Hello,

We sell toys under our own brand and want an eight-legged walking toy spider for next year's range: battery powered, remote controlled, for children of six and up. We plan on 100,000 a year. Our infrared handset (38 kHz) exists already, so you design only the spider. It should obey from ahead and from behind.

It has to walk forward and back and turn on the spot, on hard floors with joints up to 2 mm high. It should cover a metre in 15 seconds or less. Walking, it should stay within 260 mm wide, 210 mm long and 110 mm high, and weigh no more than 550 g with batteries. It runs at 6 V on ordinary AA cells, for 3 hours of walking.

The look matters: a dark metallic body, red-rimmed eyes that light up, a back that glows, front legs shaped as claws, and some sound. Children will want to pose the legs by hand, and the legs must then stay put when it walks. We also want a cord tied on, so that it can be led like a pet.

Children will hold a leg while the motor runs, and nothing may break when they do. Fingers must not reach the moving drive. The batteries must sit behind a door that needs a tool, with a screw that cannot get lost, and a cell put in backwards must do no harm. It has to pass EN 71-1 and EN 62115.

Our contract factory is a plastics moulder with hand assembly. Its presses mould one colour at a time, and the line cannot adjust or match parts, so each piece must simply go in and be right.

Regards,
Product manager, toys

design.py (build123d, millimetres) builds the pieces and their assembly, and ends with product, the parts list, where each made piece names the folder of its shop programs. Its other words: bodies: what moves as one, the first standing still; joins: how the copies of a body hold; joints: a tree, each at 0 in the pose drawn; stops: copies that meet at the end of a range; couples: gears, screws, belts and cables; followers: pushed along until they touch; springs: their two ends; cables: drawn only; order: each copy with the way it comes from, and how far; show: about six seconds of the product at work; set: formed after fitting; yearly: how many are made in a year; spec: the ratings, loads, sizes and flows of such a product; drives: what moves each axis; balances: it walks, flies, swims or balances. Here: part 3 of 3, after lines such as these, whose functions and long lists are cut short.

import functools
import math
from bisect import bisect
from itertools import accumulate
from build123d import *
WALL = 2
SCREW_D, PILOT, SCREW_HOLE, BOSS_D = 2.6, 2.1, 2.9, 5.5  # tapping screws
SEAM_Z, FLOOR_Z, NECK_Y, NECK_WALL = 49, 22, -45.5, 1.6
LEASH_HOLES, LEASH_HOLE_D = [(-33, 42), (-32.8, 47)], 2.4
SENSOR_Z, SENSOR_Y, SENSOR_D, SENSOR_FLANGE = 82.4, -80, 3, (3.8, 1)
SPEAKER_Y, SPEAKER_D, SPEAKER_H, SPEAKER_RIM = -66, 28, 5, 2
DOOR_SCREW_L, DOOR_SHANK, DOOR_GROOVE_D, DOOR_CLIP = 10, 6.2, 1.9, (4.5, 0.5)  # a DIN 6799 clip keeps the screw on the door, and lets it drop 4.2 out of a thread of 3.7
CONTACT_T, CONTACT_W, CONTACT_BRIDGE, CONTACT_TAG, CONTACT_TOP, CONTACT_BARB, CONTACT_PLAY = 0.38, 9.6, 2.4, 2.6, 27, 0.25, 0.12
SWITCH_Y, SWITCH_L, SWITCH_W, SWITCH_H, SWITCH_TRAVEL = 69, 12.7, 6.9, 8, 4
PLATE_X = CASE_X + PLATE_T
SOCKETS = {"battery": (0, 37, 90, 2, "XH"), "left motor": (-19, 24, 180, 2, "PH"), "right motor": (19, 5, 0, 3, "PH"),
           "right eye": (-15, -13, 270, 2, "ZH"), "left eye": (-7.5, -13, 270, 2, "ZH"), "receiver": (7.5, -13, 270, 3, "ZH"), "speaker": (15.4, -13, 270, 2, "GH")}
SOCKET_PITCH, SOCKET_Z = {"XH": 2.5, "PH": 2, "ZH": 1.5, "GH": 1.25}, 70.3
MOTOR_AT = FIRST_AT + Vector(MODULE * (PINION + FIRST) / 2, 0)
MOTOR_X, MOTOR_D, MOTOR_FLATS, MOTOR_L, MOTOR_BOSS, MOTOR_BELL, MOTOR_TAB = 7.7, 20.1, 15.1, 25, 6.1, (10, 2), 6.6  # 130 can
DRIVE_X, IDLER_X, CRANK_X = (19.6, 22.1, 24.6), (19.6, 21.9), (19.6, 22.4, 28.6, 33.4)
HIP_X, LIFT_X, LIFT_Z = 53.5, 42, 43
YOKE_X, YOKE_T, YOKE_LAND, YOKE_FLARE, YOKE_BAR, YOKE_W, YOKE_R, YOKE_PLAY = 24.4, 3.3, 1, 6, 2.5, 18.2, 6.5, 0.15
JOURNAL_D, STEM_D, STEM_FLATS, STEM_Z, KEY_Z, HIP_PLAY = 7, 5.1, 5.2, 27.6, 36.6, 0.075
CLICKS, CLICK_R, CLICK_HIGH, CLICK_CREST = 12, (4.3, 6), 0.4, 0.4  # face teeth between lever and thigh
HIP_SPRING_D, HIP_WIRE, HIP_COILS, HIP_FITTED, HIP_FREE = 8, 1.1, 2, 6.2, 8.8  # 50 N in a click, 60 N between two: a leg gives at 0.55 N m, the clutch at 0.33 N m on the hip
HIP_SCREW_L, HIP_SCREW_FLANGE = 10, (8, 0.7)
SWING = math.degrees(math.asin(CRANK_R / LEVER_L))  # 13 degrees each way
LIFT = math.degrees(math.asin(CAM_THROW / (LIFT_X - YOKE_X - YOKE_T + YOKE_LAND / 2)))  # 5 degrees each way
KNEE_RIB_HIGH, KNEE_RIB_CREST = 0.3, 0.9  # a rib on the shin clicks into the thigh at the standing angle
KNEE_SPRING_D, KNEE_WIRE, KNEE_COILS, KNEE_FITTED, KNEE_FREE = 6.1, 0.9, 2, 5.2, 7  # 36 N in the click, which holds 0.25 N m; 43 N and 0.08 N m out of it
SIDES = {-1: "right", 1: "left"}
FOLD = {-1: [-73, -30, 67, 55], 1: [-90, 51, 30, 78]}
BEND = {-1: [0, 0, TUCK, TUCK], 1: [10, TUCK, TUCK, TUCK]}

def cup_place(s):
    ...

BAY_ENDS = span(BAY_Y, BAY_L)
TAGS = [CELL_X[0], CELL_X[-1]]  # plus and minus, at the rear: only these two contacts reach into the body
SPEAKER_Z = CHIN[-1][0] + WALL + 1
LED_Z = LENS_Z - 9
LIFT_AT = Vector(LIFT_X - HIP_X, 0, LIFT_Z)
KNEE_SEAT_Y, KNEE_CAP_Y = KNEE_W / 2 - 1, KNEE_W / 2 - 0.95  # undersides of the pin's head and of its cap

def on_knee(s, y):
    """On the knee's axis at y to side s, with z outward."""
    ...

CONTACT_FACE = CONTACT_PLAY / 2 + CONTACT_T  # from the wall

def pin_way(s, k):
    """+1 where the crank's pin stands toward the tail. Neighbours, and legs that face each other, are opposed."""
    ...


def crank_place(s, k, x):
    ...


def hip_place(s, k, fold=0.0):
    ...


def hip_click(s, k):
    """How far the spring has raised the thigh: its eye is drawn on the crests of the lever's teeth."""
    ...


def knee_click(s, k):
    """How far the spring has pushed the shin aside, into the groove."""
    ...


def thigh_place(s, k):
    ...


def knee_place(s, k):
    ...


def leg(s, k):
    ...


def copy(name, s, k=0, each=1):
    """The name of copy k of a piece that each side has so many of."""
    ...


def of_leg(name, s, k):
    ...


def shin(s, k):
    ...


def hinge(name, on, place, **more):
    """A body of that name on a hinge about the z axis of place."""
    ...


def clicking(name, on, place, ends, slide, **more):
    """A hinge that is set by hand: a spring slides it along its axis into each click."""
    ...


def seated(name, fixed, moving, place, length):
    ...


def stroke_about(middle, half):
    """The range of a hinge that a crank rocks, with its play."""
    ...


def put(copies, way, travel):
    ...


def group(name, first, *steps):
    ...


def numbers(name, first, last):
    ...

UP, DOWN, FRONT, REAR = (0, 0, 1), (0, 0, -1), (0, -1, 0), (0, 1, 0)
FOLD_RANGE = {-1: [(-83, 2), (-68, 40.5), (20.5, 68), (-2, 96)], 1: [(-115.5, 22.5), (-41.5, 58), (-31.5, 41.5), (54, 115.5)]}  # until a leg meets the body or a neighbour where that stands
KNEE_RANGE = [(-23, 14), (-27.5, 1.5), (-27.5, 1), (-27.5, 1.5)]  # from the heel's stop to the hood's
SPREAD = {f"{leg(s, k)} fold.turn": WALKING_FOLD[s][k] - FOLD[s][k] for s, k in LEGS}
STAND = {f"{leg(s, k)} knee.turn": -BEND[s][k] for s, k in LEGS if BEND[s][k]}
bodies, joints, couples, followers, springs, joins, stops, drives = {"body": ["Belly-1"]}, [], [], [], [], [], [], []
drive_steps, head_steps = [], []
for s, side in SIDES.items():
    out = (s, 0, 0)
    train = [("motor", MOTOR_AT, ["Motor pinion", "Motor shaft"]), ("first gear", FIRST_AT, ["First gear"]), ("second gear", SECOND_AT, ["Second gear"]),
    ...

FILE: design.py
for s, side in SIDES.items():
    out, leg_steps = (s, 0, 0), []
    # The axles are pressed in up to their shoulders while the side plate lies on an anvil
    drive_steps += [put([copy("Gear shaft", s, i, 2) for i in (0, 1)], out, 20),
                    group(f"{side} clutch", copy("Clutch shaft", s), *(put(copy(piece, s), (-s, 0, 0), 18) for piece in ("Clutch spring", "Clutch wheel", "Clutch dog"))),
                    put(f"@{side} clutch", out, 22), put(copy("Second gear", s), out, 18), put(copy("First gear", s), out, 15),
                    group(f"{side} plate", copy("Side plate", s), *(put([copy(name, s, k, each) for k in range(each)], out, 16) for name, each in (("Idler", 3), ("Idler axle", 3), ("Crank", 4), ("Crank axle", 4)))),
                    put(f"@{side} plate", out, 14), put([copy("Screw", s, i, 3) for i in range(3)], out, 12), put(copy("Drive gear", s), out, 16)]
    for k in (3, 2, 1, 0):
        name, hip, part = leg(s, k), hip_place(s, k), functools.partial(of_leg, s=s, k=k)
        bodies |= {f"{name} crank": [part("Crank")], f"{name} lift": [part("Hip knuckle")], f"{name} swing": [part(piece) for piece in ("Hip lever", "Hip spindle", "Hip spring", "Hip screw")],
                   f"{name} fold": [part(piece) for piece in ("Thigh", "Knee pin", "Knee spring", "Knee cap")], f"{name} knee": [shin(s, k)]}
        upright_axis, knee_axis = hip * Pos(0, 0, LIFT_Z) * Rot(90 - 90 * s, 0, 0), knee_place(s, k) * Rot(90, 0, 0)
        ahead = {(joint := f"{leg(s, j)} fold.turn"): SPREAD[joint] for j in range(k) if k > 1}
        raised, aside = hip_click(s, k), knee_click(s, k)
        joints += [hinge(f"{name} crank", "body", crank_place(s, k, CRANK_X[1]), **({"after": SPREAD | STAND} if k == 1 else {})),
                   hinge(f"{name} lift", "body", hip * Pos(LIFT_AT) * Rot(90, 0, 0), range=stroke_about(0, LIFT)),
                   hinge(f"{name} swing", f"{name} lift", upright_axis, range=stroke_about(SWING * pin_way(s, k), SWING)),
                   clicking(f"{name} fold", f"{name} swing", upright_axis, [end - FOLD[s][k] for end in FOLD_RANGE[s][k]], (-s * raised, s * (CLICK_HIGH - raised)),
                            after=ahead, holds_by=[part("Hip lever"), part("Thigh")]),
                   clicking(f"{name} knee", f"{name} fold", knee_axis, [end - BEND[s][k] for end in KNEE_RANGE[k]], (-aside, KNEE_RIB_HIGH - aside),
                            holds_by=[shin(s, k), part("Thigh")], lifted=True)]
        stops += [{"joint": f"{name} knee.turn", "at": end - BEND[s][k], "between": [shin(s, k), part("Thigh")]} for end in KNEE_RANGE[k]]
        followers += [{"joint": f"{name} lift", "between": [part("Hip knuckle"), part("Crank")], "pushed": True}, {"joint": f"{name} swing", "between": [part("Hip lever"), part("Crank")], "pushed": True},
                      {"joint": f"{name} fold.slide", "between": [part("Thigh"), part("Hip lever")], "toward": s}, {"joint": f"{name} knee.slide", "between": [shin(s, k), part("Thigh")], "toward": 1}]
        springs += [seated(part("Hip spring"), f"{name} swing", f"{name} fold", hip * Pos(0, 0, STEM_Z), HIP_FITTED + raised),
                    seated(part("Knee spring"), f"{name} fold", f"{name} knee", thigh_place(s, k) * on_knee(1, KNEE_CAP_Y), -KNEE_FITTED - aside)]
        joins += [[part("Crank axle"), copy("Side plate", s), "press"], [part("Knee cap"), part("Knee pin"), "weld"]]
        sideways, outward = knee_axis.z_axis.direction, thigh_place(s, k).x_axis.direction
        fit_shin = {"put": [shin(s, k)], "path": [tuple(-aside * sideways), tuple(20 * outward)]} if aside else put(shin(s, k), outward, 20)
        leg_steps += [group(f"{name} leg", part("Thigh"), fit_shin, put(part("Knee pin"), sideways, 16), put(part("Knee spring"), -sideways, 10), put(part("Knee cap"), -sideways, 10)),
                      put(f"@{name} leg", DOWN, 60)]
    four = lambda piece: [of_leg(piece, s, k) for k in range(4)]
    drive_steps += [{"put": four("Hip knuckle"), "path": [[s * (CRANK_X[-1] - YOKE_X + 0.4), 0, 0], [0, 0, -30]]}, put(copy("Rod spacer", s), UP, 12), put(copy("Lift rod", s), REAR, 80), put(copy("Rod cap", s, 0, 2), FRONT, 6), put(copy("Rod cap", s, 1, 2), REAR, 6),
                    put(four("Hip spindle"), UP, 25), put(four("Hip lever"), DOWN, 18), *leg_steps, put(four("Hip spring"), DOWN, 12), put(four("Hip screw"), DOWN, 15)]
bodies["switch"] = ["Switch lever-1"]
joints.append({"name": "switch", "type": "slide", "on": "body", "moves": "switch", "at": [0, SWITCH_Y, FLOOR_Z + WALL], "axis": [1, 0, 0], "range": [0, SWITCH_TRAVEL]})
CONTACTS = numbers("Double contact", 1, 3) + numbers("Single contact", 1, 2)
SPRUNG = dict(zip(("Double contact-1", "Double contact-3", "Double contact-2", "Single contact-2"), numbers("Cell spring", 1, 4)))  # the minus poles
contact_steps = [step for name, spring in SPRUNG.items() for step in (group(name.lower(), name, put(spring, REAR if name in CONTACTS[:2] else FRONT, 8)), put(f"@{name.lower()}", DOWN, 25))]
joins += [*([piece, "Belly-1", "press"] for piece in CONTACTS), *([spring, name, "solder"] for name, spring in SPRUNG.items()),
          ["Door insert-1", "Belly-1", "press"], ["Switch-1", "Belly-1", "glue"],
          ["Back panel-1", "Abdomen shell-1", "glue"], ["Speaker-1", "Chin-1", "glue"], ["Infrared receiver-1", "Head shell-1", "glue"]]


def cable(d, finish, start, leaves, *points, enters=None):
    """A wire or cord from start, through points, with the ways in which it leaves and enters."""
    points = [Vector(p) for p in (start, *points)]
    ways = [Vector(leaves), *((b - a).normalized() + (c - b).normalized() for a, b, c in zip(points, points[1:], points[2:])), Vector(enters or points[-1] - points[-2])]
    return {"d": d, "finish": finish, "through": [["body", tuple(point), tuple(way.normalized())] for point, way in zip(points, ways)]}


def lead(socket, number, d, start, leaves, *points):
    """A wire that ends in that pin of the plug in a socket of the board; the first pin is red."""
    x, y, facing, count, series = SOCKETS[socket]
    mouth = Pos(x, y, SOCKET_Z) * Rot(0, 0, facing)
    ends = [(mouth * Pos(out, (number - (count - 1) / 2) * SOCKET_PITCH[series], 0)).position for out in (1, -3)]
    return cable(d, ("red", "black", "white")[number] + " plastic", start, leaves, *points, *ends)


# Supply: four AA cells in series, 6 V, 0.5 A walking and 2.2 A as both motors start, through the slide switch (the stop), a resettable fuse of 1.5 A and a MOSFET against reversed cells.
#   6 V rail: two MOSFET bridges (4 A each, all off between changes) to the two motors; one transistor for the eye and back lamps, 80 mA; one for the speaker, 130 mA.
#   3.3 V rail: linear regulator, 10 mA, for the ATtiny1614 and two infrared receivers, each on a pin of its own: one looks ahead, and one on the board all round through the back panel.
# Power leads are AWG 24 and 26, the head's leads AWG 30. None crosses a joint
# Each is soldered to its part and ends in a keyed JST plug, XH (3 A) for the battery, PH (2 A) for the motors, ZH and GH (1 A) for the head; the plugs' housings are left off
PLUS, MINUS = ((x, BAY_ENDS[1] - CONTACT_FACE + CONTACT_T / 2, CONTACT_TOP) for x in TAGS)
SWITCH_PIN_X, SWITCH_PIN_Z = 4.7, FLOOR_Z + WALL + SWITCH_H + 3
cables = [cable(1.3, "red plastic", PLUS, UP, (-19, 60, 37), (-7, 64, 42), (0, SWITCH_Y, SWITCH_PIN_Z), enters=DOWN),
          lead("battery", 0, 1.3, (SWITCH_PIN_X, SWITCH_Y, SWITCH_PIN_Z), UP, (4.5, 65, 50), (2.5, 52, 66)),
          lead("battery", 1, 1.3, MINUS, UP, (20, 60, 40), (8, 56, 53), (-1, 48, 66))]
for i, up in enumerate((-MOTOR_TAB, MOTOR_TAB)):
    x, (y, z, _) = PLATE_X + 1, MOTOR_AT
    cables += [lead("left motor", 1 - i, 1, (-x, y, z + up), (-0.3, i - 0.5, 1), (-x - 1.5, y - 3 + 2 * i, 59 + 2 * i), (-x - 5, 24 + 3 * i, 66)),
               lead("right motor", 1 - i, 1, (x, -y, z + up), (0.3, 0.5 - i, 1), (x + 1.5, 5 - y - 3 * i, 56 + 4 * i), (x + 4, -12, 63.5 + 2 * i), (x + 6.5, 0.5 - 2.5 * i, 68))]
# Each lead has a bight of 25 or more in the head, so that it can be plugged in while the head lies in front of the open body
EYE_BIGHT, RECEIVER_BIGHT, SPEAKER_BIGHT = [(17, -70, 60), (21, -66, 71), (14, -65, 78), (7, -63, 70)], [(0, -70, 77), (0, -71, 60), (0, -66, 49), (0, -58, 54)], [(5, -60, 46), (7, -72, 48), (7, -73, 56), (5, -60, 60)]
HEAD_LEADS = [*((f"{side} eye", i, (cup_place(s) * Pos(2.5 * i - 1.25, 0, LED_Z - 4)).position, -cup_place(s).z_axis.direction, *((s * x, y + 1.5 * i, z) for x, y, z in EYE_BIGHT)) for s, side in SIDES.items() for i in (0, 1)),
              *(("receiver", i, (0.9 * (i - 1), SENSOR_Y + 4, SENSOR_Z), REAR, *((x + i - 1, y, z) for x, y, z in RECEIVER_BIGHT)) for i in range(3)),
              *(("speaker", i, (2.8 * i - 1.4, SPEAKER_Y + 8.9, SPEAKER_Z + 3.7), UP, *((x + i, y, z) for x, y, z in SPEAKER_BIGHT)) for i in (0, 1))]
for k, (socket, number, *start) in enumerate(HEAD_LEADS):  # side by side through the neck and over the gear case
    cables.append(lead(socket, number, 0.8, *start, *((k - 4, y, z) for y, z in ((NECK_Y - 4, 64.3), (NECK_Y + 1, 64.6), (-37, 65))), ((k - 4) * 2.6, -25, 68)))
CORD_D = 1.8
STRANDS = [[(-62, 47), (-74, 58), (-85.5, 70), (-99, 77), (-110, 81.5), (-115, 89), (-113, 98), (-114, 106), (-118.5, 124), (-121.5, 143), (-118, 152), (-108, 150), (-95, 145)],
           [(-62, 65), (-82, 83), (-93, 90), (-104, 93.5)]]
KNOT = [(-112, 95, 2.8), (-117, 100, 1), (-112, 104, 2.8), (-108, 99, 1)]
for (x, y), strand, end in zip(LEASH_HOLES, STRANDS, ([], KNOT)):
    cables.append(cable(CORD_D, "black fabric", (x, y, FLOOR_Z + 6), DOWN, (x, y, FLOOR_Z - 1), (x - 3, y, 11), (x - 14, y + 2, 2.5), *((*point, CORD_D / 2) for point in strand), *end))

SHELL_GREY, LEG_BLACK, RIM_RED = "#55585a paint", "#1f2326 plastic", "#c81e2b plastic"
ACETAL, STEEL, BOLT_STEEL = "acetal (POM)", "cold-heading steel C10C", "bolt steel 23MnB4"
MADE = {"Belly": ("ABS", LEG_BLACK), "Abdomen shell": ("ABS", SHELL_GREY), "Back panel": ("ABS", "#a9b6c6 plastic"), "Head shell": ("ABS", SHELL_GREY), "Chin": ("ABS", SHELL_GREY),
        "Battery door": ("ABS", LEG_BLACK), "Left eye rim": ("ABS", RIM_RED), "Right eye rim": ("ABS", RIM_RED), "Lamp cup": ("ABS", LEG_BLACK), "Eye lens": ("PC", "#a98f94 plastic"),
        "Gear frame": (ACETAL, LEG_BLACK), "Side plate": (ACETAL, LEG_BLACK), "Motor pinion": ("brass C360", "brass"),
        "First gear": (ACETAL, "white plastic"), "Second gear": ("PA6", "white plastic"), "Clutch wheel": (ACETAL, "white plastic"), "Clutch dog": ("PA6", "white plastic"),
        "Drive gear": (ACETAL, "white plastic"), "Idler": ("PA6", "white plastic"), "Crank": (ACETAL, "white plastic"), "Clutch spring": ("spring steel", "steel"),
        "Clutch shaft": (STEEL, "zinc steel"), "Idler axle": (STEEL, "zinc steel"), "Crank axle": (BOLT_STEEL, "zinc steel"), "Lift rod": (BOLT_STEEL, "zinc steel"),
        "Rod cap": ("ABS", LEG_BLACK), "Rod spacer": ("ABS", LEG_BLACK), "Hip knuckle": ("PA6", LEG_BLACK), "Hip spindle": (ACETAL, LEG_BLACK), "Hip lever": ("PA6", LEG_BLACK),
        "Hip spring": ("spring steel", "steel"), "Thigh": ("ABS", LEG_BLACK), "Knee pin": ("ABS", LEG_BLACK), "Knee cap": ("ABS", LEG_BLACK), "Knee spring": ("spring steel", "steel"),
        "Claw": ("PVC", "#30383e plastic"), "Blunt shin": ("PVC", "#30383e plastic"), "Pointed shin": ("PVC", "#30383e plastic"),
        "Double contact": ("steel DC01", "nickel"), "Single contact": ("steel DC01", "nickel"), "Cell spring": ("spring steel", "nickel"), "Main board": ("FR4", "green")}
MOTOR, SWITCH = "small brushed DC motor 130, 6 V, 12500 rpm, knurled shaft", "slide switch SPDT 3 A, 12.7 x 6.9, 4 mm travel, lever 4"

product = {
    "name": "Remote-controlled walking toy spider",
    "yearly": 100000,
    "pieces": {
        **{name: {"folder": name.lower().replace(" ", "_"), "material": material, "finish": finish, **({"set": True} if name == "Knee pin" else {})} for name, (material, finish) in MADE.items()},
        "Motor": {"bought": MOTOR, "material": "steel", "finish": "zinc steel", "grams": 16.6},
        "Motor shaft": {"bought": MOTOR, "material": "steel", "finish": "steel", "grams": 0.27},
        "Switch": {"bought": SWITCH, "material": "zinc steel", "finish": "zinc steel", "grams": 1.54},
        "Switch lever": {"bought": SWITCH, "material": "pom", "finish": "black plastic", "grams": 0.3},
        "Speaker": {"bought": "mylar speaker 28 mm, 32 ohm 0.5 W", "material": "zinc steel", "finish": "zinc steel", "grams": 5.5},
        "Infrared receiver": {"bought": "infrared receiver 38 kHz, 3 mm round, 3.3 V", "material": "epoxy", "finish": "black plastic", "grams": 0.2},
        "Eye LED": {"bought": "LED 5"},
        "Cell": {"bought": "CELL AA", "grams": 23},
        "Gear shaft": {"bought": "ISO2338 2x16"},
        "Screw": {"bought": "TAPPING 2.6x8"},
        "Hip screw": {"bought": "washer-head tapping screw 2.6 x 10, head 8", "material": "steel", "finish": "zinc steel", "grams": 0.8,
                      "threads": [{"male": True, "d": SCREW_D, "pitch": -1.17, "from": [0, 0, 0], "to": [0, 0, -HIP_SCREW_L]}]},
        "Neck screw": {"bought": "TAPPING 2.6x16"},
        "Door screw": {"bought": "captive pan head screw M2.5 x 10, grooved for a retaining clip", "material": "steel", "finish": "zinc steel", "grams": 0.5,
                       "threads": [{"male": True, "d": 2.5, "pitch": 0.45, "from": [0, 0, -DOOR_SHANK], "to": [0, 0, -DOOR_SCREW_L]}]},
        "Door clip": {"bought": "DIN6799 1.9"},
        "Door insert": {"bought": "INSERT M2.5x4"},
    },
    "bodies": bodies,
    "joins": joins,
    "joints": joints,
    "stops": stops,
    "couples": couples,
    "followers": followers,
    "springs": springs,
    "drives": drives,
    "cables": cables,
    "balances": True,
    "order": [
        {"put": ["Belly-1"]},
        *contact_steps, put("Single contact-1", DOWN, 25), put("Door insert-1", DOWN, 10), put(["Switch-1", "Switch lever-1"], UP, 40),
        group("drive", "Gear frame-1", *drive_steps), put("@drive", UP, 65), put(numbers("Screw", 7, 8), DOWN, 28),
        put("Main board-1", UP, 15), put(numbers("Screw", 9, 10), UP, 12),
        # Chin and head are plugged into the open board first, and lie in front on their leads while the back's neck slot comes down over these
        group("chin", "Chin-1", put("Speaker-1", UP, 20)),
        group("head", "Head shell-1", {"put": ["Infrared receiver-1"], "path": [[0, 5, 0], [0, 5, -8], [0, 0, -35]]}, *head_steps),
        group("back", "Abdomen shell-1", put("Back panel-1", DOWN, 40)), put("@back", UP, 40), put(numbers("Screw", 11, 14), DOWN, 62),
        {"put": ["@chin"], "path": [[0, 0, -6], [0, -60, 0]]}, put("@head", UP, 45), put(numbers("Neck screw", 1, 2), DOWN, 32),
        *(put(cell, DOWN, 20) for cell in numbers("Cell", 1, 4)), {"put": ["Battery door-1"], "path": [[0, -2.5, 0], [0, 0, -10]]}, put("Door screw-1", DOWN, 12), put("Door clip-1", FRONT, 10),
    ],
    "show": [
        {"move": SPREAD | STAND | {"switch": SWITCH_TRAVEL}, "seconds": 1.2},
        {"light": True, "seconds": 0.3},
        {"move": {"right 2 crank": -1080, "left 2 crank": 1080}, "seconds": 3, "steady": True},
        {"move": {"right 2 crank": -360, "left 2 crank": 1800}, "seconds": 2, "steady": True},
    ],
    "spec": {"grams": 450, "volts": 6, "run_hours": 3},  # mass and running time are estimates
}
